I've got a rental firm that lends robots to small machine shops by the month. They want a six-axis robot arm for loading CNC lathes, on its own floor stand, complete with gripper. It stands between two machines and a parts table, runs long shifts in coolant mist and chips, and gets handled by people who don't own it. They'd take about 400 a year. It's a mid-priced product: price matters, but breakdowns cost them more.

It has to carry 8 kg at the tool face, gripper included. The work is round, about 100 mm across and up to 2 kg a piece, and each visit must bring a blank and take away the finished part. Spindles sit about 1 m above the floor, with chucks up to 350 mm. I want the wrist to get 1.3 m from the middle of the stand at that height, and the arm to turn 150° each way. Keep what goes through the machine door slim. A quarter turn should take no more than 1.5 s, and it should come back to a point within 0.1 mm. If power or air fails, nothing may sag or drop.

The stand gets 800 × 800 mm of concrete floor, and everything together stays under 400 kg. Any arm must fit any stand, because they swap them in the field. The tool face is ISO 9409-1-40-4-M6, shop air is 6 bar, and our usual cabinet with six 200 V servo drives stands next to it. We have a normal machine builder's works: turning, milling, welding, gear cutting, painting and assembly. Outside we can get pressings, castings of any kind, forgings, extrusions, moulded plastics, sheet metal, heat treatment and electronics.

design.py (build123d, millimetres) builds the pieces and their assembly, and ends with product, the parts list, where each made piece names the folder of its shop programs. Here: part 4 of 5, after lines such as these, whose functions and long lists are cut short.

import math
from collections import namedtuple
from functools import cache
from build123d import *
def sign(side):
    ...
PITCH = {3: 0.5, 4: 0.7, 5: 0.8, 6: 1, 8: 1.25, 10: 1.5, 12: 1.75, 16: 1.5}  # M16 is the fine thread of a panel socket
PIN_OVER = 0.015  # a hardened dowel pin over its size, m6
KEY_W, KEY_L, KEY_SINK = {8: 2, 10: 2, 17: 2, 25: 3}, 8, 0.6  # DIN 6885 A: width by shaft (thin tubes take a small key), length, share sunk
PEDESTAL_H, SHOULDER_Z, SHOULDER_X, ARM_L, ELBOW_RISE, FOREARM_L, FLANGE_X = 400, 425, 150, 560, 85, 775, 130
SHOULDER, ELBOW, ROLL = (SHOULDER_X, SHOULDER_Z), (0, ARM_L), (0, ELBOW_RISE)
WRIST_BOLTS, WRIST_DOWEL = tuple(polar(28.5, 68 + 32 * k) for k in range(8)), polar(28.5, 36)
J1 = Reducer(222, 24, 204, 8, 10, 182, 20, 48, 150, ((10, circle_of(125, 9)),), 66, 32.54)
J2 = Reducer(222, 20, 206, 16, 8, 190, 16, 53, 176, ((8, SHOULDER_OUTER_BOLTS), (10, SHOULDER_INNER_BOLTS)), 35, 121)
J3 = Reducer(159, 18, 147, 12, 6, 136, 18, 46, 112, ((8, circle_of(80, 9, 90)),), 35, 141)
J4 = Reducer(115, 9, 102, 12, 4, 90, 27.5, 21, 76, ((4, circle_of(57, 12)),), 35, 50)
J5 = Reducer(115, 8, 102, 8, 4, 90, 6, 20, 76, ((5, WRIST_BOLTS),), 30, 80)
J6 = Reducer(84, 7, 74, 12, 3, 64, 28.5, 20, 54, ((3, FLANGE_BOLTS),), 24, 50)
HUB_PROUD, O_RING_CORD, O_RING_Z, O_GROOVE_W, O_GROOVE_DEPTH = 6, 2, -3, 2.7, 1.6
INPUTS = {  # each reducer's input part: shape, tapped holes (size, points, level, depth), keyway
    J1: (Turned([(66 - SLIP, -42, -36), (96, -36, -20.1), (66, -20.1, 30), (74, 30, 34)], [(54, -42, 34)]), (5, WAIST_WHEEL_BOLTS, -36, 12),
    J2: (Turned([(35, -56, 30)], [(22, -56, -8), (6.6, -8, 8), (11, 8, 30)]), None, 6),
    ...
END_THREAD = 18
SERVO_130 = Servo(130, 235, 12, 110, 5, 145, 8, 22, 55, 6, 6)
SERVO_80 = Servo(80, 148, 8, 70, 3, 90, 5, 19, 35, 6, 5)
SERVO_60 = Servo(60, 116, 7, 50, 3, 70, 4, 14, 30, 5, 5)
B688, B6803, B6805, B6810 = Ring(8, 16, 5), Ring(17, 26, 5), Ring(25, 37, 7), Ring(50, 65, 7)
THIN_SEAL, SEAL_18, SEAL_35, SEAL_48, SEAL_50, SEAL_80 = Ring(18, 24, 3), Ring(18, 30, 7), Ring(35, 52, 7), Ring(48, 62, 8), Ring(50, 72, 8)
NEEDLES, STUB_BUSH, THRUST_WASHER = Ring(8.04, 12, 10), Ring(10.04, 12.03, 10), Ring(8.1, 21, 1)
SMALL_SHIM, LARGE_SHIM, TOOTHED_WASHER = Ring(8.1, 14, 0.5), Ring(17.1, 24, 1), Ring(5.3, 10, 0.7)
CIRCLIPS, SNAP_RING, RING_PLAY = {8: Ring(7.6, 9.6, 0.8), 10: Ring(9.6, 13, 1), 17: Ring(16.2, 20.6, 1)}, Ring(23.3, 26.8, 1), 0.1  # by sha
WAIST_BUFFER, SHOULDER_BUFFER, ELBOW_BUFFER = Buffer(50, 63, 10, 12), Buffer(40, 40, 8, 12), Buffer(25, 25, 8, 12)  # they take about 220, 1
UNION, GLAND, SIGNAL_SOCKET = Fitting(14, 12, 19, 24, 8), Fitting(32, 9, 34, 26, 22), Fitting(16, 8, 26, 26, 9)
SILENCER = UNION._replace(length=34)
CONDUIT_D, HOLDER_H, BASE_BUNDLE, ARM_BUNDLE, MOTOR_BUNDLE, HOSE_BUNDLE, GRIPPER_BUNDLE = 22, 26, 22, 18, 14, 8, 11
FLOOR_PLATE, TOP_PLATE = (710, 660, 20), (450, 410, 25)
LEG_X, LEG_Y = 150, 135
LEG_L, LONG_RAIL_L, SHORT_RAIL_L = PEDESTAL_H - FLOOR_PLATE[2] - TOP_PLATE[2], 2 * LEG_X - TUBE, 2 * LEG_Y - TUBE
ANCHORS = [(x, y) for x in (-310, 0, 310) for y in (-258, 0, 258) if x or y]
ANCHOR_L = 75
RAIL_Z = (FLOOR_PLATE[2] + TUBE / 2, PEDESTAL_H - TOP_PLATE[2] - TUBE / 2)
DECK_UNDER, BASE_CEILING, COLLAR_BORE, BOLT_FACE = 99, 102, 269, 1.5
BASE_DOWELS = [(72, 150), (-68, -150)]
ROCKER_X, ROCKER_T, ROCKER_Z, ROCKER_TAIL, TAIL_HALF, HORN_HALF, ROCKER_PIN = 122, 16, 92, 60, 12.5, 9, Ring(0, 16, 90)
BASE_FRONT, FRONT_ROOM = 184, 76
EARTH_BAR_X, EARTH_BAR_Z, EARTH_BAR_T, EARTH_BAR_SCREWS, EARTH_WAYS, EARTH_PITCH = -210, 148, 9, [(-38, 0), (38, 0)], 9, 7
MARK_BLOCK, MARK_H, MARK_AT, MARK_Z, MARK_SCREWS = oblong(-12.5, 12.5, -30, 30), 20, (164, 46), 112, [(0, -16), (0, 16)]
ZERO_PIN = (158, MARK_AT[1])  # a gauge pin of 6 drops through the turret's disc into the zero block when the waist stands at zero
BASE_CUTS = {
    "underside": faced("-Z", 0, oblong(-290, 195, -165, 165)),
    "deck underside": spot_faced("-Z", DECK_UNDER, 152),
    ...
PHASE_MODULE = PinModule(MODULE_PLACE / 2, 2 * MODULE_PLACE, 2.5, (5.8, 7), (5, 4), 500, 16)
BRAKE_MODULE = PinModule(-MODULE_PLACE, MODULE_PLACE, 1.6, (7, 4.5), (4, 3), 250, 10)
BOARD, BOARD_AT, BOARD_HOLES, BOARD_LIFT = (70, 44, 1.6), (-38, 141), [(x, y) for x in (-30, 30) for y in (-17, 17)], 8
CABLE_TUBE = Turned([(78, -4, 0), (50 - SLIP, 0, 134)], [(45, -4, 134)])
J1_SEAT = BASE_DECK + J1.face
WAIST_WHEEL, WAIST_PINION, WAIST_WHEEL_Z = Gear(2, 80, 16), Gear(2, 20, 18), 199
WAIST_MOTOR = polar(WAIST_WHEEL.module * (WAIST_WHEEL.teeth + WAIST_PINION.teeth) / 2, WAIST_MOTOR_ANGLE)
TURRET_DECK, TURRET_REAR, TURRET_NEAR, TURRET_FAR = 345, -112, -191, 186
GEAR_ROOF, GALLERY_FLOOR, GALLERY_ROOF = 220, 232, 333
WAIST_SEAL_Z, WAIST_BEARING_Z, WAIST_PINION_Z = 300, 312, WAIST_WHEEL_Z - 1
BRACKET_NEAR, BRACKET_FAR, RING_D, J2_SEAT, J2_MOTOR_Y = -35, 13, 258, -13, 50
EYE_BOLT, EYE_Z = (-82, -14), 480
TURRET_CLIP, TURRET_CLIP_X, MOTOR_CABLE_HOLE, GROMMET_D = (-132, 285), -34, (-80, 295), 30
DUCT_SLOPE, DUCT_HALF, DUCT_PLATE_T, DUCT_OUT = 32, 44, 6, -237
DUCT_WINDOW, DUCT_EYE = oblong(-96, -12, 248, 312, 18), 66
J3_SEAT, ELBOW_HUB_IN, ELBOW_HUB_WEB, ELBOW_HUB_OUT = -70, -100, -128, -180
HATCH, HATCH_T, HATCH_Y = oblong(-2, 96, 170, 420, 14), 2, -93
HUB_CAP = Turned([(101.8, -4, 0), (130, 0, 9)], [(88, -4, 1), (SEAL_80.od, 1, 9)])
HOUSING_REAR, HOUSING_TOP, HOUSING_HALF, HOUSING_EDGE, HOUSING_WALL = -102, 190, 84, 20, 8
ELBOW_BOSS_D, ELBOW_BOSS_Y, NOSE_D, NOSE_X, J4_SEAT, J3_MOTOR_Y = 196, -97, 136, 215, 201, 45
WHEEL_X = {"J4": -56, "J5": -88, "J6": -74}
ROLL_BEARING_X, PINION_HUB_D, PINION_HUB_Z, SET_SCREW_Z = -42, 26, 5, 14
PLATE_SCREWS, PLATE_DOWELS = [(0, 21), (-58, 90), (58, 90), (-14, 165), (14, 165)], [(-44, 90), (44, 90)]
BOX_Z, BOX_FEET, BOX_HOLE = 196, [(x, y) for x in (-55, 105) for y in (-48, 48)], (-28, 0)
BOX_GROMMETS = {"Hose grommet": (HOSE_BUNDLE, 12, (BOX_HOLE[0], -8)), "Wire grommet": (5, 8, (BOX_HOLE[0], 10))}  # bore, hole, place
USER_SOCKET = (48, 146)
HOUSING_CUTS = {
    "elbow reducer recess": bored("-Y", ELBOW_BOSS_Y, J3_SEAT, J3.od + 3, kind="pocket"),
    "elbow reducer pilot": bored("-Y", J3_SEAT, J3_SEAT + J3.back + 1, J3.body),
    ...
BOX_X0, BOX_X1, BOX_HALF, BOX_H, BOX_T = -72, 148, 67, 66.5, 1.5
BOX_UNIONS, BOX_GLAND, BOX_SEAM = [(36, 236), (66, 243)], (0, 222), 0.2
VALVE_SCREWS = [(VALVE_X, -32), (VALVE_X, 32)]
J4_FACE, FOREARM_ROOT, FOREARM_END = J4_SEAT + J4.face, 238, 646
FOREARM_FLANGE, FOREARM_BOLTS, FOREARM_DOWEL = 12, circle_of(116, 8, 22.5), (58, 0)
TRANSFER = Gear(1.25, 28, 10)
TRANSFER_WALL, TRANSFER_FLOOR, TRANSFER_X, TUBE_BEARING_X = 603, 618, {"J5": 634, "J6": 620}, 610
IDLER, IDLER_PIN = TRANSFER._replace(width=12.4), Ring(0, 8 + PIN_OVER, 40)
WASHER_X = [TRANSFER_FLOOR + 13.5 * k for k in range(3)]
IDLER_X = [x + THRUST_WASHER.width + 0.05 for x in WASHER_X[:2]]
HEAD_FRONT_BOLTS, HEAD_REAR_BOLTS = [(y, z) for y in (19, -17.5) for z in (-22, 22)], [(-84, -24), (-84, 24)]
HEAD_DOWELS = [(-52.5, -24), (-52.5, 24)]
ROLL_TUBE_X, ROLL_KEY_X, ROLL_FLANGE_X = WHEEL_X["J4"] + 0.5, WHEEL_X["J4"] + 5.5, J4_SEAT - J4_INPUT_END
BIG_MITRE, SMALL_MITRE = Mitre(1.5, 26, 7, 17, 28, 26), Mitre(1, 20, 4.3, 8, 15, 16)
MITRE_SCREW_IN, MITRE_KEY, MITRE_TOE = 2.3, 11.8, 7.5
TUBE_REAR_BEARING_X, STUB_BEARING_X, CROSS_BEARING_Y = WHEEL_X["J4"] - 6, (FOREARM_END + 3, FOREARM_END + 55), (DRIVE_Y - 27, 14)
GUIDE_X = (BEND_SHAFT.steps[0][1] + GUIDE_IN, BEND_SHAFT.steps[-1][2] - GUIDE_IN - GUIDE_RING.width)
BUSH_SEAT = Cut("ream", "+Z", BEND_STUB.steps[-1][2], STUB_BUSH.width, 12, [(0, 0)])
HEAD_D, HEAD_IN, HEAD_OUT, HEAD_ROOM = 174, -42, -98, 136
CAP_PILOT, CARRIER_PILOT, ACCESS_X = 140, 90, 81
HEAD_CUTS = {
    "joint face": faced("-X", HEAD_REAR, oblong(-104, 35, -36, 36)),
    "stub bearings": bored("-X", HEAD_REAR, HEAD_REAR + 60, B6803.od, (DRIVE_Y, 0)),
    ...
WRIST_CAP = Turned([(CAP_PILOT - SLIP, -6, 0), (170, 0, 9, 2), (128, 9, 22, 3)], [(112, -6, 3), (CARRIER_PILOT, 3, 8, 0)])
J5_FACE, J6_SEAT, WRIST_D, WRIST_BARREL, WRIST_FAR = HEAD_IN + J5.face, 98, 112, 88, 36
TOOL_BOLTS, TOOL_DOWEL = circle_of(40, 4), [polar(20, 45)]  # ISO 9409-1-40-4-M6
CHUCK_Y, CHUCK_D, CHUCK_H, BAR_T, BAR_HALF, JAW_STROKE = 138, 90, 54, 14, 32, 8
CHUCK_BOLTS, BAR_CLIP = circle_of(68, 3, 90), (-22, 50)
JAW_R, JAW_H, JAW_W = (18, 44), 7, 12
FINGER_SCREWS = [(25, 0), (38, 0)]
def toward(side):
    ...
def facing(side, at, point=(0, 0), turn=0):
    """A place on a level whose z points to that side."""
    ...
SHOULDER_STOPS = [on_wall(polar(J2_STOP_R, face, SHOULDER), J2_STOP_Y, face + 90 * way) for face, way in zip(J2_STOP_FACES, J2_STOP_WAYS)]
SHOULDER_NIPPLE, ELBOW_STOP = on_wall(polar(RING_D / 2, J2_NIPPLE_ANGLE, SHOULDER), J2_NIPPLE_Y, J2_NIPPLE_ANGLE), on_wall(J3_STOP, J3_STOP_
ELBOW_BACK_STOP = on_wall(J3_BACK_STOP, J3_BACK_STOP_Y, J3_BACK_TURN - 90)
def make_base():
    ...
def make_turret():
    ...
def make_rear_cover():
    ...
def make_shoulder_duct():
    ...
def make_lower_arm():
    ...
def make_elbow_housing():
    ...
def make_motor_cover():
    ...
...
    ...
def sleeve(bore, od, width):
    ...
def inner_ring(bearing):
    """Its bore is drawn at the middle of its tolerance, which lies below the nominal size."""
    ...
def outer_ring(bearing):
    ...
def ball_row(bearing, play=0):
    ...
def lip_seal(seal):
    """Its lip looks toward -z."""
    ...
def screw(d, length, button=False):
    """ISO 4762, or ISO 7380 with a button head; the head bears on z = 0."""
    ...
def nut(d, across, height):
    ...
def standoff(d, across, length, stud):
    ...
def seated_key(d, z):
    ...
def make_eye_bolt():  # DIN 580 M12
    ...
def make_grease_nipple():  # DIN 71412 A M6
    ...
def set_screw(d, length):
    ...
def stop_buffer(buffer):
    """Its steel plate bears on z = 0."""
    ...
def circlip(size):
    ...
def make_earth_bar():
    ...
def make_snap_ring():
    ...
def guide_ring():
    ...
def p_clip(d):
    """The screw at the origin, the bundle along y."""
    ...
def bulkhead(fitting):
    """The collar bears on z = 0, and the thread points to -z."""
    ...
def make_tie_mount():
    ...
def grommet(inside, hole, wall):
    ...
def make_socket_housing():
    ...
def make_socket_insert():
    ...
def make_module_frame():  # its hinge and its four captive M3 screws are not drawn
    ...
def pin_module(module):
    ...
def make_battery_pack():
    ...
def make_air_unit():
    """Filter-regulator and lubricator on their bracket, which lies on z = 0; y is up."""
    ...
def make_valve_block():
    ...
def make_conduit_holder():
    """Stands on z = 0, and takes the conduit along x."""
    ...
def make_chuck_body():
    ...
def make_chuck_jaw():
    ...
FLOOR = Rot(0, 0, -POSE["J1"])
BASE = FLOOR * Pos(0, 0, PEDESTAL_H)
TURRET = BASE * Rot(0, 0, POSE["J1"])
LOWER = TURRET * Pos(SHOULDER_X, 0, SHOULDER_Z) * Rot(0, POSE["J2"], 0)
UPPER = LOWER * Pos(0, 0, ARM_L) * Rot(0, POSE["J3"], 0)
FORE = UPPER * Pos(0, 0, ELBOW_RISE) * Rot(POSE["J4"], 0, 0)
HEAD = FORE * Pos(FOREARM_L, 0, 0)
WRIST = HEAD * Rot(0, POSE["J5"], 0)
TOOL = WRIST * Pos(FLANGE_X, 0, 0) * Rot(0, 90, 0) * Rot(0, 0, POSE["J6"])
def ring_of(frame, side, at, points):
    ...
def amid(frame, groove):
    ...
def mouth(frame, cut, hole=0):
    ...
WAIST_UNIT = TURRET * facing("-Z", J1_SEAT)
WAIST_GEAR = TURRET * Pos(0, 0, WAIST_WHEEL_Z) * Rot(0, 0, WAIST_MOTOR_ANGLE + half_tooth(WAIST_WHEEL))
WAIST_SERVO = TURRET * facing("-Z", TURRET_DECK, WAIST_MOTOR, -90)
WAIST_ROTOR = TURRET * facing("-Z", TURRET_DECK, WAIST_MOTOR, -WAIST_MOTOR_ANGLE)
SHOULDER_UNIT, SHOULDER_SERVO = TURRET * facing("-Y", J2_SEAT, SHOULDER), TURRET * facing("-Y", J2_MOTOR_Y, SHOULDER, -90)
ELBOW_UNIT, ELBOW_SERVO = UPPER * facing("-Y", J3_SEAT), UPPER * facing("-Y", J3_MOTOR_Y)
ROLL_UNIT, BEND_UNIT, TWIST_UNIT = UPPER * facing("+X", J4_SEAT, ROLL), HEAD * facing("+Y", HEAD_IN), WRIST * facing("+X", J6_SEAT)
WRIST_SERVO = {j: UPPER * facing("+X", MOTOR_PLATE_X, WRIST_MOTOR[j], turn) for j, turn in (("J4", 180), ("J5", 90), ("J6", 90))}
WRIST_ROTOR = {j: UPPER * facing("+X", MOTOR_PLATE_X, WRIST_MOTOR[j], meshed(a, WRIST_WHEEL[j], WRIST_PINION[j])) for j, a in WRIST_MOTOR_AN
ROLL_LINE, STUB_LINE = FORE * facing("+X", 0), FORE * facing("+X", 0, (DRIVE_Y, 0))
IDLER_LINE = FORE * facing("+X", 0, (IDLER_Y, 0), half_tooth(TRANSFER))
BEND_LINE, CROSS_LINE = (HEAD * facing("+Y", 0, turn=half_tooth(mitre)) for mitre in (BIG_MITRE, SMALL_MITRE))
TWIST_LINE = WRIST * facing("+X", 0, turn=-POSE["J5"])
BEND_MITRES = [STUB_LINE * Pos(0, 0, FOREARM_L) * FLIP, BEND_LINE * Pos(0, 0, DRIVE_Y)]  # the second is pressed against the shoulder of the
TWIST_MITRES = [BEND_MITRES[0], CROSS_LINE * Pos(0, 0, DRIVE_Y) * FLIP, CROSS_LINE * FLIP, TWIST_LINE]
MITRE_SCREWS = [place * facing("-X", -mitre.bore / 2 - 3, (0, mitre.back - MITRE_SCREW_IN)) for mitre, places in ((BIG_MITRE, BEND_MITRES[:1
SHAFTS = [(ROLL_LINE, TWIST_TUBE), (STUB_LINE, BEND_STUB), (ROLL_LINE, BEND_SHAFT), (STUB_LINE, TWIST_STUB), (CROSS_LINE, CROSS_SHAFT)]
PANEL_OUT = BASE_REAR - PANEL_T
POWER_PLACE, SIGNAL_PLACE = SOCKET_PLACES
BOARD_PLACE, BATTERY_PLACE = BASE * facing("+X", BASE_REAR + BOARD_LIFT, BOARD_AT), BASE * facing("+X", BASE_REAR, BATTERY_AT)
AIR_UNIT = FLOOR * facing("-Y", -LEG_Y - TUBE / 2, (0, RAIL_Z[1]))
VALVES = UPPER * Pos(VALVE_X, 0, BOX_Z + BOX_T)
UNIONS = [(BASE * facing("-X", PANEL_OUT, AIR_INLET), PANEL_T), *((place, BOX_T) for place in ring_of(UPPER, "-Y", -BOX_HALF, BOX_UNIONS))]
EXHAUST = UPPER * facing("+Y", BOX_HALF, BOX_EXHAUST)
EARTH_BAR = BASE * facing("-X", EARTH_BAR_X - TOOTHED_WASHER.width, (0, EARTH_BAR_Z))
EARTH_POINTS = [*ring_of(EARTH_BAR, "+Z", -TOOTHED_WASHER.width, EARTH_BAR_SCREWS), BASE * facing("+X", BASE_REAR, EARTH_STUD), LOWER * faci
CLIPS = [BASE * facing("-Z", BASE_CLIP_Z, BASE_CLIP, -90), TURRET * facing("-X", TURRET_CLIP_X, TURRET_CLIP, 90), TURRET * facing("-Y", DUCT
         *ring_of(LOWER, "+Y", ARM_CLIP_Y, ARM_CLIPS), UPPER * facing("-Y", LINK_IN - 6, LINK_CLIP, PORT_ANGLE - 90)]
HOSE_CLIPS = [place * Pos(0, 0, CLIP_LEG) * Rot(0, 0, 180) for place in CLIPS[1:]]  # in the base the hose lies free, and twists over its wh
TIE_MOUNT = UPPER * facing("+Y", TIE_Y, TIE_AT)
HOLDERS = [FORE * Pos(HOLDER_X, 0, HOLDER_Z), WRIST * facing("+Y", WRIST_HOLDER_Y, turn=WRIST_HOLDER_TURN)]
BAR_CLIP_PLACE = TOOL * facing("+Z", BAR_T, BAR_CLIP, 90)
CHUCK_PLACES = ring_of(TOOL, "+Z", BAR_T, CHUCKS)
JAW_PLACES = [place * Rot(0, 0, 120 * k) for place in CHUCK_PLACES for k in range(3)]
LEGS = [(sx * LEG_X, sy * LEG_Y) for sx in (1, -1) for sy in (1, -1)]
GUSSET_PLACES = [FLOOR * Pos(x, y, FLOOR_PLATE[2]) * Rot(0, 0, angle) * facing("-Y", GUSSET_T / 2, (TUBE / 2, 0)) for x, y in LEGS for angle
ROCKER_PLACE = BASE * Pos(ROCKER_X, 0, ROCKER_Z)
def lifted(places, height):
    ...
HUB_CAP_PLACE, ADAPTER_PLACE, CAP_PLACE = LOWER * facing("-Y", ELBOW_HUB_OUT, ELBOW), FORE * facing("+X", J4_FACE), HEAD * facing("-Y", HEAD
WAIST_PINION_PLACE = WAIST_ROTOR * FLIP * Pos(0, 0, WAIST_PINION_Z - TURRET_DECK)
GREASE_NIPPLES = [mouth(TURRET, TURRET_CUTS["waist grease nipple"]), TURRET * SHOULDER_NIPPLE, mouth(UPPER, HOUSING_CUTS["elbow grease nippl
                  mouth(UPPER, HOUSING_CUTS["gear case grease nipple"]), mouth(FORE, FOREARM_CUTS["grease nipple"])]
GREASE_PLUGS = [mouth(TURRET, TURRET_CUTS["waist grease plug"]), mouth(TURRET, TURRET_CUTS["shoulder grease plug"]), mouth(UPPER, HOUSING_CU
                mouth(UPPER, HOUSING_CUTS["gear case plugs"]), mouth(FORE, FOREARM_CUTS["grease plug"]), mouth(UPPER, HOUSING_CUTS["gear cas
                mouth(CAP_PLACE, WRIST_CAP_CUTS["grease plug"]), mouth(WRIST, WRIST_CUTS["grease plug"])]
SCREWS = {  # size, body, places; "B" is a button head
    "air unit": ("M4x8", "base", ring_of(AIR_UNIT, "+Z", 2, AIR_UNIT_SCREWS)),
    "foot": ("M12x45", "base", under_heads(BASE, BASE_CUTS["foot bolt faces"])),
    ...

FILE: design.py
def screws(size):
    d, length = map(int, size.split("M")[1].split("x"))
    return [place * screw(d, length, size[0] == "B") for name, _, places in SCREWS.values() if name == size for place in places]


def box_grommet(name):
    bore, hole, at = BOX_GROMMETS[name]
    return UPPER * Pos(*at, BOX_Z + BOX_T) * grommet(bore, hole, BOX_T)


def circlips(size):
    return [line * Pos(0, 0, z) * circlip(size) for line, shaft in SHAFTS for z in shaft.rings if size_at(shaft, z) == size]


BEARINGS = {  # place; the housing and its body; the shaft and its body
    "6810": [(TURRET * facing("+Z", WAIST_BEARING_Z, WAIST_MOTOR), "Turret-1", "turret", "Waist pinion-1", "J1 rotor")],
    "6805": [(ROLL_LINE * Pos(0, 0, ROLL_BEARING_X), "Elbow housing-1", "upper arm", "Roll tube-1", "J4 input")],
    "6803": [(ROLL_LINE * Pos(0, 0, TUBE_REAR_BEARING_X), "Roll wheel-1", "J4 input", "Twist tube-1", "J6 tube"),
             (ROLL_LINE * Pos(0, 0, TUBE_BEARING_X), "Forearm-1", "forearm", "Twist tube-1", "J6 tube"),
             *((STUB_LINE * Pos(0, 0, x), "Wrist head-1", "forearm", "Bend stub-1", "J5 stub") for x in STUB_BEARING_X)],
    "688": [(ROLL_LINE * Pos(0, 0, HOUSING_REAR - B688.width), "Motor plate-1", "upper arm", "Bend shaft-1", "J5 shaft"),
            (ROLL_LINE * Pos(0, 0, FOREARM_END), "Wrist head-1", "forearm", "Bend shaft-1", "J5 shaft"),
            (STUB_LINE * Pos(0, 0, TRANSFER_FLOOR - B688.width), "Forearm-1", "forearm", "Twist stub-1", "J6 stub"),
            (CROSS_LINE * Pos(0, 0, CROSS_BEARING_Y[0]), "Bearing carrier-1", "forearm", "Cross shaft-1", "J6 cross"),
            (CROSS_LINE * Pos(0, 0, CROSS_BEARING_Y[1]), "Wrist body-1", "wrist", "Cross shaft-1", "J6 cross")],
}


if __name__ == "__main__":
    leg, long_rail, short_rail, gusset, finger = make_leg(), make_long_rail(), make_short_rail(), make_gusset(), make_finger()
    tube_gear, idler, tube_liner = make_tube_gear(), make_idler(), make_tube_liner()
    assembly = Compound(children=[
        FLOOR * make_floor_plate(),  # Floor plate-1
        *[FLOOR * Pos(x, y, FLOOR_PLATE[2] + LEG_L / 2) * leg for x, y in LEGS],  # Leg
        *[FLOOR * facing("+X", 0, at) * long_rail for at in ((LEG_Y, RAIL_Z[0]), (-LEG_Y, RAIL_Z[0]), (LEG_Y, RAIL_Z[1]))],  # Long rail
        FLOOR * facing("+X", 0, (-LEG_Y, RAIL_Z[1])) * make_air_unit_rail(),  # Air unit rail-1
        *[FLOOR * facing("+Y", 0, (x, z)) * short_rail for z in RAIL_Z for x in (LEG_X, -LEG_X)],  # Short rail
        *[place * gusset for place in GUSSET_PLACES],  # Gusset
        BASE * Pos(0, 0, -TOP_PLATE[2]) * make_top_plate(),  # Top plate-1
        *[place * sleeve(0, 16, ANCHOR_L) for place in ring_of(FLOOR, "+Z", 0, ANCHORS)],  # Anchor stud
        *[place * sleeve(17, 30, 3) for place in ring_of(FLOOR, "+Z", FLOOR_PLATE[2], ANCHORS)],  # Anchor washer
        *[place * nut(16, 24, 14.8) for place in ring_of(FLOOR, "+Z", FLOOR_PLATE[2] + 3, ANCHORS)],  # Anchor nut
        AIR_UNIT * make_air_unit(),  # Air unit-1
        *[place * sleeve(0, 10, 26) for place in ring_of(BASE, "+Z", -14, BASE_DOWELS)],  # Base dowel
        BASE * make_base(),  # Base-1
        BASE * Pos(*MARK_AT, MARK_Z) * make_zero_block(),  # Zero block-1
        BASE * Pos(*ZERO_PIN, MARK_Z - 7) * sleeve(0, 6, 12),  # Zero dowel-1
        ROCKER_PLACE * facing("+X", -ROCKER_T / 2) * make_stop_rocker(),  # Stop rocker-1
        BASE * facing("-X", BASE_FRONT - 2, (0, ROCKER_Z)) * sleeve(0, ROCKER_PIN.od + PIN_OVER, ROCKER_PIN.width),  # Rocker pin-1
        *[ROCKER_PLACE * facing(side, sign(side) * TAIL_HALF, (0, -ROCKER_TAIL)) * stop_buffer(WAIST_BUFFER) for side in ("+Y", "-Y")],  # Waist buffer
        EARTH_BAR * make_earth_bar(),  # Earth bar-1
        *[place * sleeve(*TOOTHED_WASHER) for place in EARTH_POINTS],  # Toothed washer
        BASE * Pos(0, 0, DECK_UNDER) * make_cable_tube(),  # Cable tube-1
        *[BASE * facing(side, DECK_UNDER + z) * tube_liner for side, z in zip(("-Z", "+Z"), CABLE_TUBE.inside[0][1:])],  # Tube liner
        amid(BASE, BASE_CUTS["O-ring groove"]) * o_ring(SEAL_50.bore, in_bore=True),  # Tube O-ring-1
        BASE * facing("+X", PANEL_OUT) * make_connector_panel(),  # Connector panel-1
        POWER_PLACE * make_socket_housing(),  # Power socket housing-1
        POWER_PLACE * make_module_frame(),  # Power socket frame-1
        POWER_PLACE * pin_module(PHASE_MODULE),  # Phase insert-1
        POWER_PLACE * pin_module(BRAKE_MODULE),  # Brake insert-1
        SIGNAL_PLACE * make_socket_housing(),  # Socket housing-1
        SIGNAL_PLACE * make_socket_insert(),  # Socket insert-1
        *[place * standoff(3, 5.5, BOARD_LIFT, 4) for place in ring_of(BOARD_PLACE, "+Z", -BOARD_LIFT, BOARD_HOLES)],  # Board standoff
        BOARD_PLACE * make_battery_board(),  # Battery board-1
        BATTERY_PLACE * make_battery_pack(),  # Battery pack-1
        *[place * bulkhead(UNION) for place, _ in UNIONS],  # Air union
        EXHAUST * bulkhead(SILENCER),  # Exhaust silencer-1
        *[place * Pos(0, 0, -wall - 4) * nut(UNION.thread, 17, 4) for place, wall in (*UNIONS, (EXHAUST, BOX_T))],  # Union nut
        *[TURRET * place * stop_buffer(SHOULDER_BUFFER) for place in SHOULDER_STOPS],  # Shoulder buffer
        UPPER * ELBOW_STOP * stop_buffer(ELBOW_BUFFER),  # Elbow buffer-1
        UPPER * ELBOW_BACK_STOP * stop_buffer(SHOULDER_BUFFER),  # Shoulder buffer-3
        CLIPS[0] * p_clip(BASE_BUNDLE),  # Base clip-1
        *[place * p_clip(ARM_BUNDLE) for place in CLIPS[1:]],  # Cable clip
        *[place * p_clip(HOSE_BUNDLE) for place in HOSE_CLIPS],  # Hose clip

        WAIST_UNIT * reducer_case(J1),  # Waist reducer case-1
        BASE * facing("-Z", J1_SEAT) * reducer_output(J1),  # Waist reducer output-1
        WAIST_GEAR * facing("-Z", J1_SEAT - WAIST_WHEEL_Z) * reducer_input(J1),  # Waist reducer input-1
        WAIST_UNIT * Pos(0, 0, O_RING_Z) * o_ring(J1.body),  # Waist O-ring-1
        WAIST_GEAR * make_waist_wheel(),  # Waist wheel-1
        WAIST_PINION_PLACE * make_waist_pinion(),  # Waist pinion-1
        WAIST_SERVO * servo_stator(SERVO_130),  # Waist motor-1
        WAIST_ROTOR * servo_rotor(SERVO_130),  # Waist rotor-1
        TURRET * Pos(0, 0, GEAR_ROOF) * lip_seal(SEAL_50),  # Waist seal-1
        TURRET * Pos(*WAIST_MOTOR, WAIST_SEAL_Z) * lip_seal(SEAL_48),  # Pinion seal-1
        TURRET * make_turret(),  # Turret-1
        TURRET * Pos(*EYE_BOLT, EYE_Z) * make_eye_bolt(),  # Eye bolt-1
        *[place * make_grease_nipple() for place in GREASE_NIPPLES],  # Grease nipple
        *[place * set_screw(6, 8) for place in GREASE_PLUGS],  # Grease plug
        TURRET * facing("+Y", TURRET_FAR, MOTOR_CABLE_HOLE) * grommet(MOTOR_BUNDLE, GROMMET_D, 8),  # Grommet-1
        TURRET * make_rear_cover(),  # Rear cover-1
        TURRET * facing("-Y", TURRET_NEAR) * make_duct_plate(),  # Duct plate-1
        TURRET * facing("+Y", TURRET_NEAR, SHOULDER) * grommet(DUCT_EYE - 6, DUCT_EYE, DUCT_PLATE_T),  # Duct grommet-1
        TURRET * make_shoulder_duct(),  # Shoulder duct-1
        SHOULDER_UNIT * reducer_case(J2),  # Shoulder reducer case-1
        LOWER * facing("-Y", J2_SEAT) * reducer_output(J2),  # Shoulder reducer output-1
        SHOULDER_SERVO * Pos(0, 0, J2_MOTOR_Y - J2_SEAT) * reducer_input(J2),  # Shoulder reducer input-1
        SHOULDER_UNIT * Pos(0, 0, O_RING_Z) * o_ring(J2.body),  # Shoulder O-ring-1
        SHOULDER_SERVO * servo_stator(SERVO_130),  # Shoulder motor-1
        SHOULDER_SERVO * servo_rotor(SERVO_130),  # Shoulder rotor-1
        TURRET * facing("+Y", J2_MOTOR_Y - 16, SHOULDER) * lip_seal(SEAL_35),  # Input seal-1
        UPPER * facing("+Y", J3_MOTOR_Y - 14) * lip_seal(SEAL_35),  # Input seal-2
        LOWER * make_lower_arm(),  # Lower arm-1
        LOWER * facing("-Y", HATCH_Y + HATCH_T) * make_arm_hatch(),  # Arm hatch-1
        HUB_CAP_PLACE * make_hub_cap(),  # Hub cap-1
        HUB_CAP_PLACE * facing("-Z", HUB_CAP.inside[-1][2]) * lip_seal(SEAL_80),  # Duct seal-1
        ELBOW_UNIT * reducer_case(J3),  # Elbow reducer case-1
        LOWER * facing("-Y", J3_SEAT, ELBOW) * reducer_output(J3),  # Elbow reducer output-1
        ELBOW_UNIT * reducer_input(J3),  # Elbow reducer input-1
        ELBOW_UNIT * Pos(0, 0, O_RING_Z) * o_ring(J3.body),  # Elbow O-ring-1
        ELBOW_SERVO * servo_stator(SERVO_80),  # Elbow motor-1
        ELBOW_SERVO * servo_rotor(SERVO_80),  # Elbow rotor-1
        UPPER * make_elbow_housing(),  # Elbow housing-1
        mouth(UPPER, HOUSING_CUTS["motor room drain"]) * set_screw(12, 8),  # Drain plug-1
        TIE_MOUNT * make_tie_mount(),  # Tie mount-1
        UPPER * make_motor_pod(),  # Motor pod-1
        UPPER * make_motor_cover(),  # Motor cover-1
        UPPER * make_elbow_duct(),  # Elbow duct-1
        UPPER * make_duct_lid(),  # Duct lid-1
        UPPER * facing("-Y", -HOUSING_HALF, USER_SOCKET) * bulkhead(SIGNAL_SOCKET),  # Signal socket-1
        UPPER * make_valve_box(),  # Valve box-1
        box_grommet("Hose grommet"),  # Hose grommet-1
        box_grommet("Wire grommet"),  # Wire grommet-1
        UPPER * Pos(0, 0, BOX_Z + BOX_H) * make_valve_box_lid(),  # Valve box lid-1
        *[place * standoff(5, 8, BOX_H - BOX_T, 10) for place in ring_of(UPPER, "+Z", BOX_Z + BOX_T, BOX_FEET)],  # Box standoff
        VALVES * make_valve_block(),  # Valve block-1
        UPPER * facing("+X", BOX_X1, BOX_GLAND) * bulkhead(GLAND),  # Conduit gland-1
        UPPER * facing("-X", BOX_X1 - BOX_T, BOX_GLAND) * nut(GLAND.thread, 38, 6),  # Gland nut-1
        UPPER * make_motor_plate(),  # Motor plate-1
        *[place * sleeve(0, 5, 14) for place in ring_of(UPPER, "-X", HOUSING_REAR + 8, PLATE_DOWELS) + ring_of(FORE, "+X", FOREARM_END - 8, HEAD_DOWELS)],  # Dowel
        FORE * facing("+X", FOREARM_ROOT - 8, FOREARM_DOWEL) * sleeve(0, 5, 14),  # Dowel-5
        WRIST * facing("+Y", J5_FACE - 7, WRIST_DOWEL) * sleeve(0, 5, 14),  # Dowel-6
        *[place * servo_stator(SERVO_60) for place in WRIST_SERVO.values()],  # Wrist motor
        *[place * servo_rotor(SERVO_60) for place in WRIST_ROTOR.values()],  # Wrist rotor
        WRIST_ROTOR["J4"] * make_roll_pinion(),  # Roll pinion-1
        WRIST_ROTOR["J5"] * make_bend_pinion(),  # Bend pinion-1
        WRIST_ROTOR["J6"] * make_twist_pinion(),  # Twist pinion-1
        *[place * facing("-X", -SERVO_60.shaft / 2 - 6, (0, SET_SCREW_Z)) * set_screw(5, 6) for place in WRIST_ROTOR.values()],  # Set screw
        ROLL_LINE * Pos(0, 0, WHEEL_X["J4"]) * make_roll_wheel(),  # Roll wheel-1
        ROLL_LINE * Pos(0, 0, WHEEL_X["J5"]) * make_bend_wheel(),  # Bend wheel-1
        ROLL_LINE * Pos(0, 0, WHEEL_X["J6"]) * make_twist_wheel(),  # Twist wheel-1
        ROLL_LINE * make_roll_tube(),  # Roll tube-1
        ROLL_LINE * make_twist_tube(),  # Twist tube-1
        ROLL_LINE * make_bend_shaft(),  # Bend shaft-1
        *[ROLL_LINE * Pos(0, 0, x) * guide_ring() for x in GUIDE_X],  # Guide ring
        ROLL_UNIT * reducer_case(J4),  # Roll reducer case-1
        ROLL_LINE * Pos(0, 0, J4_SEAT) * reducer_output(J4),  # Roll reducer output-1
        ROLL_LINE * Pos(0, 0, J4_SEAT) * reducer_input(J4),  # Roll reducer input-1
        ROLL_UNIT * Pos(0, 0, O_RING_Z) * o_ring(J4.body),  # Roll O-ring-1
        ADAPTER_PLACE * make_forearm_adapter(),  # Forearm adapter-1
        ADAPTER_PLACE * Pos(0, 0, 12) * lip_seal(SEAL_18),  # Tube seal-1
        ROLL_LINE * facing("-Z", TUBE_BEARING_X - 1) * lip_seal(THIN_SEAL),  # Transfer seal-1
        FORE * make_forearm(),  # Forearm-1
        *[place * make_conduit_holder() for place in HOLDERS],  # Conduit holder
        ROLL_LINE * facing("-Z", TRANSFER_X["J6"] + TRANSFER.width) * tube_gear,  # Tube gear-1
        STUB_LINE * Pos(0, 0, TRANSFER_X["J5"]) * tube_gear,  # Tube gear-2
        ROLL_LINE * Pos(0, 0, TRANSFER_X["J5"]) * make_shaft_gear(),  # Shaft gear-1
        STUB_LINE * facing("-Z", TRANSFER_X["J6"] + TRANSFER.width) * make_stub_gear(),  # Stub gear-1
        *[IDLER_LINE * Pos(0, 0, x) * idler for x in IDLER_X],  # Idler
        *[IDLER_LINE * Pos(0, 0, x + (IDLER.width - NEEDLES.width) / 2) * sleeve(*NEEDLES) for x in IDLER_X],  # Needle bearing
        *[IDLER_LINE * Pos(0, 0, x) * sleeve(*THRUST_WASHER) for x in WASHER_X],  # Thrust washer
        IDLER_LINE * Pos(0, 0, TRANSFER_FLOOR - 8) * sleeve(*IDLER_PIN),  # Idler pin-1
        HEAD * make_wrist_head(),  # Wrist head-1
        *[place * set_screw(12, 12) for place in ring_of(HEAD, "+X", ACCESS_X, HEAD_REAR_BOLTS)],  # Access plug
        STUB_LINE * make_bend_stub(),  # Bend stub-1
        STUB_LINE * make_twist_stub(),  # Twist stub-1
        CROSS_LINE * make_bearing_spacer(),  # Bearing spacer-1
        STUB_LINE * Pos(0, 0, STUB_BEARING_X[0] - SNAP_RING.width) * make_snap_ring(),  # Snap ring-1
        ROLL_LINE * Pos(0, 0, TUBE_BEARING_X + B6803.width) * make_snap_ring(),  # Snap ring-2
        *circlips(17),  # Tube circlip
        *circlips(10),  # Shaft circlip
        *circlips(8),  # Shaft snap ring
        BEND_MITRES[0] * Pos(0, 0, BIG_MITRE.back) * sleeve(*LARGE_SHIM),  # Large shim-1
        *[place * Pos(0, 0, SMALL_MITRE.back) * sleeve(*SMALL_SHIM) for place in TWIST_MITRES],  # Small shim
        STUB_LINE * Pos(0, 0, BUSH_SEAT.top - STUB_BUSH.width) * sleeve(*STUB_BUSH),  # Stub bush-1
        *[place * mitre_gear(BIG_MITRE) for place in BEND_MITRES],  # Bend mitre gear
        *[place * mitre_gear(SMALL_MITRE) for place in TWIST_MITRES],  # Twist mitre gear
        *[place * set_screw(3, 3) for place in MITRE_SCREWS],  # Mitre set screw
        CROSS_LINE * make_cross_shaft(),  # Cross shaft-1
        ROLL_LINE * seated_key(B6805.bore, ROLL_KEY_X),  # Key-1
        *[line * seated_key(size_at(shaft, z), z) for line, shaft in SHAFTS for z in shaft.keys],  # Small key
        TWIST_LINE * seated_key(SMALL_MITRE.bore, MITRE_KEY),  # Small key-11
        BEND_UNIT * reducer_case(J5),  # Bend reducer case-1
        WRIST * facing("+Y", HEAD_IN) * reducer_output(J5),  # Bend reducer output-1
        BEND_LINE * Pos(0, 0, HEAD_IN) * reducer_input(J5),  # Bend reducer input-1
        BEND_UNIT * Pos(0, 0, O_RING_Z) * o_ring(J5.body),  # Bend O-ring-1
        CAP_PLACE * make_wrist_cap(),  # Wrist cap-1
        amid(HEAD, HEAD_CUTS["O-ring groove"]) * o_ring(CAP_PILOT, in_bore=True),  # Cap O-ring-1
        CAP_PLACE * facing("-Z", WRIST_CAP.inside[-1][2]) * make_bearing_carrier(),  # Bearing carrier-1
        WRIST * make_wrist_body(),  # Wrist body-1
        TWIST_LINE * make_twist_pinion_shaft(),  # Twist pinion shaft-1
        TWIST_UNIT * reducer_case(J6),  # Twist reducer case-1
        TOOL * Pos(0, 0, J6_SEAT - FLANGE_X) * reducer_output(J6),  # Twist reducer output-1
        TWIST_LINE * Pos(0, 0, J6_SEAT) * reducer_input(J6),  # Twist reducer input-1
        TWIST_UNIT * Pos(0, 0, O_RING_Z) * o_ring(J6.body),  # Twist O-ring-1
        TWIST_UNIT * make_wrist_ring(),  # Wrist ring-1
        TOOL * make_tool_flange(),  # Tool flange-1
        TOOL * make_centring_plug(),  # Centring plug-1
        TOOL * Pos(*TOOL_DOWEL[0], -7) * sleeve(0, 6, 12),  # Tool dowel-1
        TOOL * make_gripper_bar(),  # Gripper bar-1
        BAR_CLIP_PLACE * p_clip(GRIPPER_BUNDLE),  # Bar clip-1
        *[place * make_chuck_body() for place in CHUCK_PLACES],  # Gripper body
        *[place * make_chuck_jaw() for place in JAW_PLACES],  # Gripper jaw
        *[place * finger for place in lifted(JAW_PLACES, CHUCK_H + JAW_H)],  # Finger
        *[b[0] * (outer_ring(B6810) - ball_row(B6810, 0.1)) for b in BEARINGS["6810"]],  # Bearing 6810 outer
        *[b[0] * (inner_ring(B6810) + ball_row(B6810)) for b in BEARINGS["6810"]],  # Bearing 6810 inner
        *[b[0] * outer_ring(B6805) for b in BEARINGS["6805"]],  # Bearing 6805 outer
        *[b[0] * inner_ring(B6805) for b in BEARINGS["6805"]],  # Bearing 6805 inner
        *[b[0] * outer_ring(B6803) for b in BEARINGS["6803"]],  # Bearing 6803 outer
        *[b[0] * inner_ring(B6803) for b in BEARINGS["6803"]],  # Bearing 6803 inner
        *[b[0] * outer_ring(B688) for b in BEARINGS["688"]],  # Bearing 688 outer
        *[b[0] * inner_ring(B688) for b in BEARINGS["688"]],  # Bearing 688 inner
        *screws("M3x6"),  # Screw M3x6
        *screws("M3x8"),  # Screw M3x8
        *screws("M3x10"),  # Screw M3x10
        *screws("M3x12"),  # Screw M3x12
        *screws("M4x8"),  # Screw M4x8
        *screws("M4x10"),  # Screw M4x10
        *screws("M4x12"),  # Screw M4x12
        *screws("M4x16"),  # Screw M4x16
        *screws("M5x12"),  # Screw M5x12
        *screws("M5x16"),  # Screw M5x16
        *screws("M5x20"),  # Screw M5x20
        *screws("M5x25"),  # Screw M5x25
        *screws("M5x40"),  # Screw M5x40
        *screws("M5x45"),  # Screw M5x45
        *screws("M5x50"),  # Screw M5x50
        *screws("M5x80"),  # Screw M5x80
        *screws("M6x10"),  # Screw M6x10
        *screws("M6x12"),  # Screw M6x12
        *screws("M6x16"),  # Screw M6x16
        *screws("M6x25"),  # Screw M6x25
        *screws("M6x30"),  # Screw M6x30
        *screws("M6x45"),  # Screw M6x45
        *screws("M8x25"),  # Screw M8x25
        *screws("M8x35"),  # Screw M8x35
        *screws("M10x30"),  # Screw M10x30
        *screws("M10x35"),  # Screw M10x35
        *screws("M10x40"),  # Screw M10x40
        *screws("M12x45"),  # Screw M12x45
        *screws("B M4x8"),  # Screw B M4x8
        *screws("B M5x6"),  # Screw B M5x6
        *screws("B M5x8"),  # Screw B M5x8
        *screws("B M5x16"),  # Screw B M5x16
        *screws("B M6x8"),  # Screw B M6x8
    ])

    # ------------------------------------------------------------ Pieces
    ORANGE, BLACK, STEEL, ALUMINIUM = "#d9854f paint", "#1c1c1f paint", "steel", "aluminium"
    MADE = [
        ("mild steel S235", BLACK, "Floor plate, Top plate, Leg, Long rail, Short rail, Air unit rail, Gusset, Zero block, Connector panel"),
        ("cast iron", "#303034 paint", "Base"),
        ("ductile iron", ORANGE, "Turret, Lower arm"),
        ("aluminium A356", ORANGE, "Rear cover, Shoulder duct, Elbow housing, Motor cover, Motor pod, Elbow duct, Duct lid, Forearm, Wrist head, Wrist body"),
        ("aluminium 6061-T6", ORANGE, "Hub cap, Wrist cap, Wrist ring"),
        ("aluminium 7075-T6", ORANGE, "Forearm adapter"),
        ("aluminium 6061-T6", ALUMINIUM, "Motor plate, Bearing carrier, Gripper bar, Centring plug, Finger"),
        ("mild steel S235", ORANGE, "Duct plate"),
        ("steel DC01", ORANGE, "Arm hatch, Valve box, Valve box lid"),
        ("steel C45", STEEL, "Cable tube, Roll tube, Twist tube, Bend shaft, Bend stub, Twist stub, Cross shaft, Bearing spacer, Twist pinion shaft"),
        ("alloy steel 42CrMo4", STEEL, "Tool flange, Stop rocker"),
        ("case-hardening steel 16MnCr5", STEEL, ", ".join(name.capitalize() for name in SPURS)),
        ("acetal (POM)", "black plastic", "Tube liner"),
        ("FR4", "green plastic", "Battery board"),
    ]
    pieces = {name: {"folder": name.lower().replace(" ", "_"), "material": material, "finish": finish} for material, finish, names in MADE for name in names.split(", ")}

    def threads(d, points, start, end, male=False, pitch=None):
        return [{"male": male, "d": d, "pitch": pitch or PITCH[d], "from": [*p, start], "to": [*p, end]} for p in points]

    def buy(name, what, material, finish, grams, tapped_holes=()):
        pieces[name] = {"bought": what, "material": material, "finish": finish, "grams": grams, **({"threads": tapped_holes} if tapped_holes else {})}

    AXIS = [(0, 0)]
    for name, unit, what, grams in (
            ("Waist", J1, "cycloidal reducer, hollow, size 50C, 32.54 to 1, 490 N m", (7000, 5900, 900)),
            ("Shoulder", J2, "cycloidal reducer, size 80E, 121 to 1, 784 N m", (3400, 8200, 450)),
            ("Elbow", J3, "cycloidal reducer, size 42N, 141 to 1, 412 N m", (2400, 3400, 700)),
            ("Roll", J4, "strain wave reducer, hollow unit 25, 50 to 1, 39 N m", (1430, 420, 200)),
            ("Bend", J5, "strain wave reducer, flat hollow unit 25, 80 to 1, 44 N m", (780, 380, 90)),
            ("Twist", J6, "strain wave reducer, hollow unit 17, 50 to 1, 16 N m", (680, 200, 100))):
        taps = INPUTS[unit][1]
        buy(f"{name} reducer case", what, "alloy steel", "blackened steel", grams[0])
        buy(f"{name} reducer output", what, "alloy steel", STEEL, grams[1], [t for d, points in unit.taps for t in threads(d, points, unit.face, unit.face - 2 * d)])
        buy(f"{name} reducer input", what, "alloy steel", STEEL, grams[2], taps and threads(*taps[:3], taps[2] + taps[3]))
        pieces[f"{name} O-ring"] = {"bought": f"ORING {unit.body - 2 * O_RING_CORD}x{O_RING_CORD}", "material": "rubber NBR"}
    pieces.update({f"{name} O-ring": {"bought": f"ORING {bore}x{O_RING_CORD}", "material": "rubber NBR"} for name, bore in (("Tube", SEAL_50.bore), ("Cap", CAP_PILOT))})
    for name, servo, what, grams in (
            ("Waist", SERVO_130, "AC servo motor 130, 200 V 1.5 kW 7.2 N m 7 A, 24 V brake, shaft seal, absolute encoder, waist", (8940, 360)),
            ("Shoulder", SERVO_130, "AC servo motor 130, 200 V 1.5 kW 7.2 N m 7 A, 24 V brake, shaft seal, absolute encoder, shoulder", (8940, 360)),
            ("Elbow", SERVO_80, "AC servo motor 80, 200 V 750 W 2.4 N m 4 A, 24 V brake, shaft seal, absolute encoder", (2930, 170)),
            ("Wrist", SERVO_60, "AC servo motor 60, 200 V 400 W 1.27 N m 2.1 A, 24 V brake, shaft seal, absolute encoder", (1225, 75))):
        buy(f"{name} motor", what, ALUMINIUM, BLACK, grams[0])
        buy(f"{name} rotor", what, STEEL, STEEL, grams[1], threads(servo.end_screw, AXIS, servo.shaft_l, servo.shaft_l - END_THREAD))
    for size in {s[0] for s in SCREWS.values()}:
        pieces[f"Screw {size}"] = {"bought": f"ISO7380 {size[2:]}" if size[0] == "B" else f"ISO4762 {size}", "finish": "zinc steel" if size in (SCREWS["foot"][0], SCREWS["collar plugs"][0]) else "blackened steel"}
    for ring in ("outer", "inner"):
        pieces.update({f"Bearing {size} {ring}": {"bought": f"BEARING {size}"} for size in ("6805", "6803", "688")})
        buy(f"Bearing 6810 {ring}", "sealed ball bearing 6810 2RS C3, 50 x 65 x 7", "bearing steel", STEEL, 26)
    pieces.update({name: {"bought": what} for name, what in (
        ("Anchor washer", "ISO7089 M16"), ("Anchor nut", "ISO4032 M16"), ("Base dowel", "ISO2338 10x26"), ("Dowel", "ISO2338 5x14"), ("Tool dowel", "ISO2338 6x12"),
        ("Zero dowel", "ISO2338 6x12"), ("Set screw", "ISO4026 M5x6"), ("Mitre set screw", "ISO4026 M3x3"))})
    buy("Anchor stud", "floor anchor stud M16", STEEL, "zinc steel", 120, threads(16, AXIS, 0, ANCHOR_L, True, 2))
    pieces["Anchor stud"]["hosted"] = True  # each is bonded 125 deep into the concrete; only what stands above the floor is drawn
    buy("Air unit", "filter-regulator and lubricator G1/4, 10 bar, on a bracket", ALUMINIUM, ALUMINIUM, 650)
    SOCKET = "heavy-duty connector size 10 B, bulkhead housing with crimp insert, 42 pins and earth, 250 V 10 A"
    buy("Socket housing", SOCKET, ALUMINIUM, "dark grey paint", 130)
    buy("Socket insert", SOCKET, "PC", "light grey plastic", 70)  # signals only, 24 V at most
    POWER_SOCKET = "heavy-duty connector size 10 B, bulkhead housing with earthed module frame and crimp inserts, " + " and ".join(
        f"{math.prod(module.counts)} pins {module.volts} V {module.amps} A" for module in (PHASE_MODULE, BRAKE_MODULE))
    buy("Power socket housing", POWER_SOCKET, ALUMINIUM, "dark grey paint", 130)
    buy("Power socket frame", POWER_SOCKET, "zinc", "zinc", 60)
    buy("Phase insert", POWER_SOCKET, "PC", "light grey plastic", 45)  # double module, type EEE
    buy("Brake insert", POWER_SOCKET, "PC", "light grey plastic", 18)  # single module, type DD
    buy("Board standoff", "hexagon standoff M3x8, male and female", "brass", "brass", 2, threads(3, AXIS, 0, -4, True) + threads(3, AXIS, BOARD_LIFT, BOARD_LIFT - 6))
    buy("Box standoff", "hexagon standoff M5x65, male and female", STEEL, "zinc steel", 28, threads(5, AXIS, 0, -10, True) + threads(5, AXIS, 65, 55))
    buy("Battery pack", "lithium battery pack, 3 x ER14505 in parallel, 3.6 V, each cell with diode and fuse, in a holder with leads", "PP", "black plastic", 75)
    buy("Air union", "self-sealing bulkhead push-in union for 8 mm hose, M14x1", "brass", "nickel", 30, threads(UNION.thread, AXIS, 0, -UNION.inside, True, 1))
    buy("Exhaust silencer", "bulkhead silencer with a push-in port for 8 mm hose, M14x1", "brass", "nickel", 35, threads(SILENCER.thread, AXIS, 0, -SILENCER.inside, True, 1))
    buy("Union nut", "panel nut M14x1", "brass", "nickel", 3, threads(UNION.thread, AXIS, 0, 4, pitch=1))
    buy("Conduit gland", "conduit fitting M32x1.5 for 16 mm conduit", "PA6", "black plastic", 14, threads(GLAND.thread, AXIS, 0, -GLAND.inside, True, 1.5))
    buy("Gland nut", "gland lock nut M32x1.5", "PA6", "black plastic", 3, threads(GLAND.thread, AXIS, 0, 6, pitch=1.5))
    buy("Signal socket", "round panel socket, 4 pins, 60 V 4 A, M16, with flying leads", "brass", "nickel", 45, threads(SIGNAL_SOCKET.thread, AXIS, 0, -SIGNAL_SOCKET.inside, True))
    buy("Conduit holder", "conduit holder for 16 mm conduit", "PA6", "black plastic", 35)
    buy("Grommet", f"split cable grommet {MOTOR_BUNDLE} x {GROMMET_D} for an 8 mm wall", "rubber CR", "black rubber", 10)
    buy("Duct grommet", "open grommet 60 x 66 for a 6 mm wall", "rubber CR", "black rubber", 14)
    buy("Tie mount", "adhesive cable tie mount 20 x 20", "PA6", "black plastic", 0.8)
    for name, (bore, hole, _) in BOX_GROMMETS.items():
        buy(name, f"cable grommet {bore} x {hole} for a {BOX_T} mm wall", "rubber CR", "black rubber", 1)
    for name, buffer, grams in (("Waist", WAIST_BUFFER, 220), ("Shoulder", SHOULDER_BUFFER, 105), ("Elbow", ELBOW_BUFFER, 35)):
        buy(f"{name} buffer", "stop buffer {} x {}, polyurethane 92 Shore A on a steel plate, stud M{}x{}".format(*buffer), "TPU", "black rubber", grams, threads(buffer.stud, AXIS, 0, -buffer.stud_l, True))
    buy("Rocker pin", "hardened dowel pin ISO8734 16x90", "bearing steel", "blackened steel", 142)
    buy("Earth bar", f"earth terminal bar, {EARTH_WAYS} ways of 4 mm2", "brass", "brass", 62)
    buy("Toothed washer", "serrated lock washer DIN6798 A 5.3", "spring steel", "zinc steel", 0.3)
    for name, d in (("Base clip", BASE_BUNDLE), ("Cable clip", ARM_BUNDLE), ("Hose clip", HOSE_BUNDLE), ("Bar clip", GRIPPER_BUNDLE)):
        buy(name, f"padded cable clip {d} mm, M6", STEEL, "black rubber", d // 2)
    for name, seal, grams in (("Waist seal", SEAL_50, 28), ("Pinion seal", SEAL_48, 17), ("Input seal", SEAL_35, 14), ("Duct seal", SEAL_80, 30), ("Tube seal", SEAL_18, 6), ("Transfer seal", THIN_SEAL, 1)):
        buy(name, "rotary shaft seal {} x {} x {}".format(*seal), "rubber NBR", "black rubber", grams)
    buy("Eye bolt", "lifting eye bolt DIN580 M12", STEEL, "zinc steel", 150, threads(12, AXIS, 0, -20.5, True))
    buy("Grease nipple", "grease nipple DIN71412 M6", STEEL, "brass", 3, threads(6, AXIS, 0, -5.5, True))
    buy("Grease plug", "socket plug M6, with thread sealant", STEEL, "blackened steel", 1, threads(6, AXIS, 0, -8, True))
    buy("Access plug", "socket plug M12, with thread sealant", STEEL, "blackened steel", 8, threads(12, AXIS, 0, -12, True))
    buy("Drain plug", "breather and drain plug M12, sintered", "sintered bronze", "bronze", 5, threads(12, AXIS, 0, -8, True))
    buy("Valve block", "manifold with two double-solenoid valves 5/2, 24 V 1 W, inlet check valve, pressure switch and piped exhaust", ALUMINIUM, ALUMINIUM, 450,
        threads(4, [(0, y) for _, y in VALVE_SCREWS], 0, 10))
    buy("Key", "parallel key DIN6885 A 3x3x8", STEEL, STEEL, 0.5)
    buy("Small key", "parallel key DIN6885 A 2x2x8", STEEL, STEEL, 0.24)
    buy("Needle bearing", "drawn cup needle bearing HK0810", "bearing steel", STEEL, 3)
    buy("Idler pin", "hardened dowel pin ISO8734 8x40", "bearing steel", STEEL, 16)
    buy("Thrust washer", "hardened thrust washer AS0821", "spring steel", STEEL, 2)
    buy("Guide ring", "slit guide ring of bronze-filled PTFE strip 10 x 0.8, for a bore of 13", "PTFE", "brown plastic", 0.9)
    pieces["Guide ring"]["flexible"] = True  # the strip is wrapped into its groove by hand
    buy("Stub bush", "wrapped bush 10 x 12 x 10, PTFE on sintered bronze", "sintered bronze", "bronze", 2.5)
    for name, what, grams in (("Tube circlip", "circlip DIN471 17x1", 0.8), ("Shaft circlip", "circlip DIN471 10x1", 0.4), ("Shaft snap ring", "snap ring for shafts SW 8, groove 7.6 x 0.9", 0.15),
                              ("Large shim", "shim ring DIN988 17x24x1", 1.7), ("Small shim", "shim ring DIN988 8x14x0.5", 0.4)):
        buy(name, what, "spring steel", "blackened steel", grams)

    buy("Snap ring", "snap ring for bores SB 26, groove 26.8 x 1.1", "spring steel", "blackened steel", 1)
    for name, mitre, grams in (("Bend", BIG_MITRE, 45), ("Twist", SMALL_MITRE, 10)):
        z = mitre.back - MITRE_SCREW_IN
        buy(f"{name} mitre gear", f"mitre gear, module {mitre.module}, {mitre.teeth} hardened teeth, finished bore {mitre.bore} with keyway and tapped hub", "alloy steel", STEEL, grams,
            [{"male": False, "d": 3, "pitch": PITCH[3], "from": [-mitre.hub / 2, 0, z], "to": [-mitre.bore / 2, 0, z]}])
    CHUCK = "three-jaw pneumatic gripper, cylinder bore 63, 6 bar"
    buy("Gripper body", CHUCK, ALUMINIUM, ALUMINIUM, 850, threads(6, CHUCK_BOLTS, 0, 12))
    buy("Gripper jaw", CHUCK, STEEL, "blackened steel", 42, threads(5, FINGER_SCREWS, CHUCK_H + JAW_H, CHUCK_H - 4))

    # ------------------------------------------------------------ Order of assembly; each step also gives its copies to their body
    bodies = {"base": []}

    def numbered(name, *numbers):
        return [f"{name}-{k}" for k in numbers]

    def way(frame, side, length=1):
        vector = toward(side) if isinstance(side, str) else Vector(side).normalized()
        return [round(v, 6) for v in (Location((0, 0, 0), tuple(frame.orientation)) * Pos(vector * length)).position]

    def at(frame, *point):
        return [round(v, 3) for v in (frame * Pos(*point)).position]

    def put(body, copies, frame=None, side="+Z", travel=60):
        copies = [copies] if isinstance(copies, str) else copies
        for owner, copy in zip([body] * len(copies) if isinstance(body, str) else body, copies):
            bodies.setdefault(owner, []).append(copy)
        return {"put": copies, **({"from": way(frame, side), "travel": travel} if frame else {})}

    def group(name, steps, frame, side, travel):
        return [{"group": name, "steps": steps}, {"put": ["@" + name], "from": way(frame, side), "travel": travel}]

    def fasten(name):
        size, body, places = SCREWS[name]
        before = sum(len(SCREWS[other][2]) for other in list(SCREWS)[:list(SCREWS).index(name)] if SCREWS[other][0] == size)
        return put(body, numbered(f"Screw {size}", *range(before + 1, before + len(places) + 1)), places[0], "+Z", int(size.split("x")[1]) + 4)

    def singly(step):
        return [{**step, "put": [copy]} for copy in step["put"]]

    def bearing(size, number, frame, side, travel=40):
        _, _, outer, _, inner = BEARINGS[size][number - 1]
        return put([outer, inner], [f"Bearing {size} outer-{number}", f"Bearing {size} inner-{number}"], frame, side, travel)

    def sprung(body, ring):
        return {**put(body, ring), "in_place": "opened"}  # O-rings, guide rings, grommets, circlips and cable clips are opened or squeezed into place

    def reducer(name, *owners):
        """The unit as it is delivered, and its O-ring."""
        return [put(owners, [f"{name} reducer {part}-1" for part in ("case", "output", "input")[:len(owners)]]), sprung(owners[0], f"{name} O-ring-1")]

    def grease_ports(body, *numbers):
        return [put(body, f"Grease {name}-{k}", places[k - 1]) for k in numbers for name, places in (("nipple", GREASE_NIPPLES), ("plug", GREASE_PLUGS))]

    def mitre_screw(body, number):
        return put(body, f"Mitre set screw-{number}", MITRE_SCREWS[number - 1], travel=12)

    def clips(body, numbers, name):
        return [*(put(body, numbered(clip, *numbers), CLIPS[numbers[0]], travel=30) for clip in ("Cable clip", "Hose clip")), fasten(name)]

    def through_pedestal(step):
        return {"put": step["put"], "path": [way(BASE, "-Z", 240), way(BASE, "-X", 350)]}

    def key(body, number, line):
        return put(body, f"Small key-{number}", line, "+X", 4)

    def idler_on_washer(joint, number):
        body = f"{joint} idler"
        return [put("forearm", f"Thrust washer-{number}", FORE, "+X"), *group(body, [put(body, f"Idler-{number}"), put(body, f"Needle bearing-{number}", FORE, "+X")], FORE, "+X", 50)]

    def wrist_motor(number, joint, pinion):
        rotor, place = f"{joint} rotor", WRIST_ROTOR[joint]
        return group(f"{joint} motor", [put(["upper arm", rotor], [f"Wrist motor-{number}", f"Wrist rotor-{number}"]), put(rotor, pinion, place), put(rotor, f"Set screw-{number}", place, "-X", 15)], UPPER, "-X", 90)

    EIGHT = range(1, 9)
    order = [
        put("base", "Floor plate-1"),
        put("base", numbered("Leg", 1, 2, 3, 4), FLOOR),
        *(put("base", pair, FLOOR, travel=400) for pair in (numbered("Long rail", 1, 2), numbered("Short rail", 1, 2), ["Long rail-3", "Air unit rail-1"], numbered("Short rail", 3, 4))),
        put("base", numbered("Gusset", *EIGHT), FLOOR, travel=400),
        put("base", "Top plate-1", FLOOR),
        *(put("base", numbered(name, *EIGHT), FLOOR, travel=70) for name in ("Anchor stud", "Anchor washer", "Anchor nut")),
        put("base", "Air unit-1", AIR_UNIT), fasten("air unit"),
        put("base", numbered("Base dowel", 1, 2), FLOOR),
        *group("waist", [
            put("turret", "Turret-1"),
            put("turret", "Waist seal-1", TURRET, "-Z", 90),
            put("turret", "Pinion seal-1", TURRET, "+Z", 300),
            *group("waist reducer", [*reducer("Waist", "turret", "base", "J1 input"), put("J1 input", "Waist wheel-1", TURRET), fasten("waist wheel")], TURRET, "-Z", 90),
            fasten("waist case"),
            *group("base", [
                put("base", "Base-1"), sprung("base", "Tube O-ring-1"),
                *group("rocker", [put("base", "Stop rocker-1"), put("base", "Waist buffer-1", BASE, "+Y"), put("base", "Waist buffer-2", BASE, "-Y")], BASE, "-Z", 190), put("base", "Rocker pin-1", BASE, "+X", 100),
                put("base", "Zero dowel-1", BASE), put("base", "Zero block-1", BASE), fasten("zero block"), *(put("base", f"Screw B M6x8-{k}", place, travel=12) for k, place in enumerate(SCREWS["collar plugs"][2], 1)),
                put("base", numbered("Toothed washer", 1, 2), BASE, "-X", 80), put("base", "Earth bar-1", BASE, "-X", 80), fasten("earth bar")], BASE, "-Z", 120),
            fasten("waist carrier"),
            *group("cable tube", [put("base", "Cable tube-1"), put("base", "Tube liner-1", BASE, "-Z", 80), put("base", "Tube liner-2", BASE, "+Z", 80)], BASE, "-Z", 250), fasten("cable tube")], FLOOR, "+Z", 60),
        *singly(fasten("foot")),
        put("turret", "Eye bolt-1", TURRET), fasten("bracket plug"), *grease_ports("turret", 1, 2),
        *group("J1 motor", [put(["turret", "J1 rotor"], ["Waist motor-1", "Waist rotor-1"]),
                            *group("waist pinion", [put("J1 rotor", "Waist pinion-1"), bearing("6810", 1, TURRET, "-Z", 130)], WAIST_SERVO, "+Z", 60), fasten("waist pinion")], TURRET, "+Z", 380),
        fasten("waist motor"),
        *group("shoulder reducer", reducer("Shoulder", "turret", "lower arm"), TURRET, "-Y", 200), fasten("shoulder case"),
        put("turret", "Input seal-1", TURRET, "+Y"),
        *group("J2 motor", [put(["turret", "J2 rotor"], ["Shoulder motor-1", "Shoulder rotor-1"]), put("J2 rotor", "Shoulder reducer input-1", SHOULDER_SERVO), fasten("shoulder input")], TURRET, "+Y", 250),
        fasten("shoulder motor"),
        *(put("turret", f"Shoulder buffer-{k}", TURRET * place, travel=30) for k, place in enumerate(SHOULDER_STOPS, 1)),
        put("lower arm", "Lower arm-1", TURRET, "-Y", 200),
        fasten("shoulder outer"), fasten("shoulder inner"),
        *group("elbow", [
            put("upper arm", "Elbow housing-1"),
            *group("elbow reducer", reducer("Elbow", "upper arm", "lower arm"), UPPER, "-Y", 70), fasten("elbow case"),
            put("upper arm", "Input seal-2", UPPER, "+Y", 80),
            *group("J3 motor", [put(["upper arm", "J3 rotor"], ["Elbow motor-1", "Elbow rotor-1"]), put("J3 rotor", "Elbow reducer input-1", ELBOW_SERVO), fasten("elbow input")], UPPER, "+Y", 200),
            fasten("elbow motor"),
            put("upper arm", "Signal socket-1", UPPER, "-Y"), *grease_ports("upper arm", 3, 4), put("upper arm", "Grease plug-6", UPPER, "+Y"),
            put("upper arm", ["Drain plug-1", "Elbow buffer-1"], UPPER, "-Z", 20),
            put("upper arm", "Shoulder buffer-3", UPPER * ELBOW_BACK_STOP, travel=30),
            {**put("upper arm", "Tie mount-1"), "path": [way(TIE_MOUNT, "+Z", 10), way(UPPER, "-X", 90)]},
            bearing("6805", 1, UPPER, "-X", 80),
            *group("roll reducer", [*reducer("Roll", "upper arm", "forearm", "J4 input"), put("J4 input", "Roll tube-1", FORE, "-X"), fasten("roll tube")], UPPER, "+X", 300),
            fasten("roll case"),
            put("J4 input", "Key-1", ROLL_LINE, "+X", 4), put("J4 input", "Roll wheel-1", FORE, "-X", 70)], TURRET, "+Y", 120),
        fasten("elbow output"),
        put("lower arm", "Hub cap-1", LOWER, "-Y"), fasten("hub cap"), put("lower arm", "Duct seal-1", LOWER, "-Y"),
        put("forearm", "Forearm adapter-1", FORE, "+X"), fasten("adapter"), put("forearm", ["Tube seal-1", "Dowel-5"], FORE, "+X"),
        *group("forearm", [put("forearm", "Forearm-1"), put("forearm", ["Transfer seal-1", "Idler pin-1", *numbered("Dowel", 3, 4)], FORE, "+X"), *grease_ports("forearm", 5)], FORE, "+X", 60),
        *singly(fasten("forearm")),
        # Gears are pressed on at the bench only; those that go on inside the arm are pushed against a shoulder, and take a circlip.
        *group("twist tube", [put("J6 tube", "Twist tube-1"), bearing("6803", 2, FORE, "+X"), key("J6 tube", 2, ROLL_LINE)], FORE, "+X", 740),
        sprung("forearm", "Snap ring-2"), put("J6 tube", "Tube gear-1", FORE, "+X"), sprung("J6 tube", "Tube circlip-2"),
        bearing("6803", 1, FORE, "-X", 60), key("J6 tube", 1, ROLL_LINE), put("J6 tube", "Twist wheel-1", FORE, "-X"), sprung("J6 tube", "Tube circlip-1"),
        *idler_on_washer("J6", 1),
        *group("twist stub", [put("J6 stub", "Twist stub-1"), key("J6 stub", 7, STUB_LINE), put("J6 stub", "Stub gear-1", FORE, "-X"), bearing("688", 3, FORE, "-X")], FORE, "+X", 60),
        *group("bend shaft", [put("J5 shaft", "Bend shaft-1"), key("J5 shaft", 5, ROLL_LINE), key("J5 shaft", 6, ROLL_LINE), put("J5 shaft", "Shaft gear-1", FORE, "+X"), bearing("688", 2, FORE, "+X"),
                              sprung("J5 shaft", numbered("Guide ring", 1, 2))], FORE, "+X", 780),
        put("J5 shaft", "Bend wheel-1", FORE, "-X"), sprung("J5 shaft", "Shaft circlip-1"), bearing("688", 1, FORE, "-X"),
        put("upper arm", numbered("Dowel", 1, 2), UPPER, "-X"),
        put("upper arm", "Motor plate-1", UPPER, "-X", 40), fasten("motor plate"),
        *wrist_motor(1, "J4", "Roll pinion-1"), *wrist_motor(2, "J5", "Bend pinion-1"), *wrist_motor(3, "J6", "Twist pinion-1"), fasten("wrist motors"),
        *idler_on_washer("J5", 2), put("forearm", "Thrust washer-3", FORE, "+X"),
        *group("wrist head", [
            put("forearm", "Wrist head-1"), sprung("forearm", "Cap O-ring-1"),
            *group("bend stub", [put("J5 stub", "Bend stub-1"), put("J5 stub", "Stub bush-1", FORE, "+X"), bearing("6803", 3, FORE, "-X"), bearing("6803", 4, FORE, "+X", 70),
                                 key("J5 stub", 3, STUB_LINE)], FORE, "-X", 130),
            sprung("forearm", "Snap ring-1"), put("J5 stub", "Tube gear-2", FORE, "-X"), sprung("J5 stub", numbered("Tube circlip", 3, 4)),
            put("J5 stub", "Large shim-1", FORE, "+X", 20), key("J5 stub", 4, STUB_LINE), put("J5 stub", "Bend mitre gear-1", FORE, "+X", 20), mitre_screw("J5 stub", 1)], FORE, "+X", 150),
        fasten("head flange"), fasten("head neck"), put("forearm", numbered("Access plug", 1, 2), FORE, "+X", 20),
        put("J6 stub", "Small shim-1", FORE, "+X", 20),
        {**put("J6 stub", "Small key-8"), "path": [way(STUB_LINE, "+X", KEY_SINK * KEY_W[SMALL_MITRE.bore] + 0.1), way(STUB_LINE, "+Z", 16), way(HEAD, "-Y", 60)]},
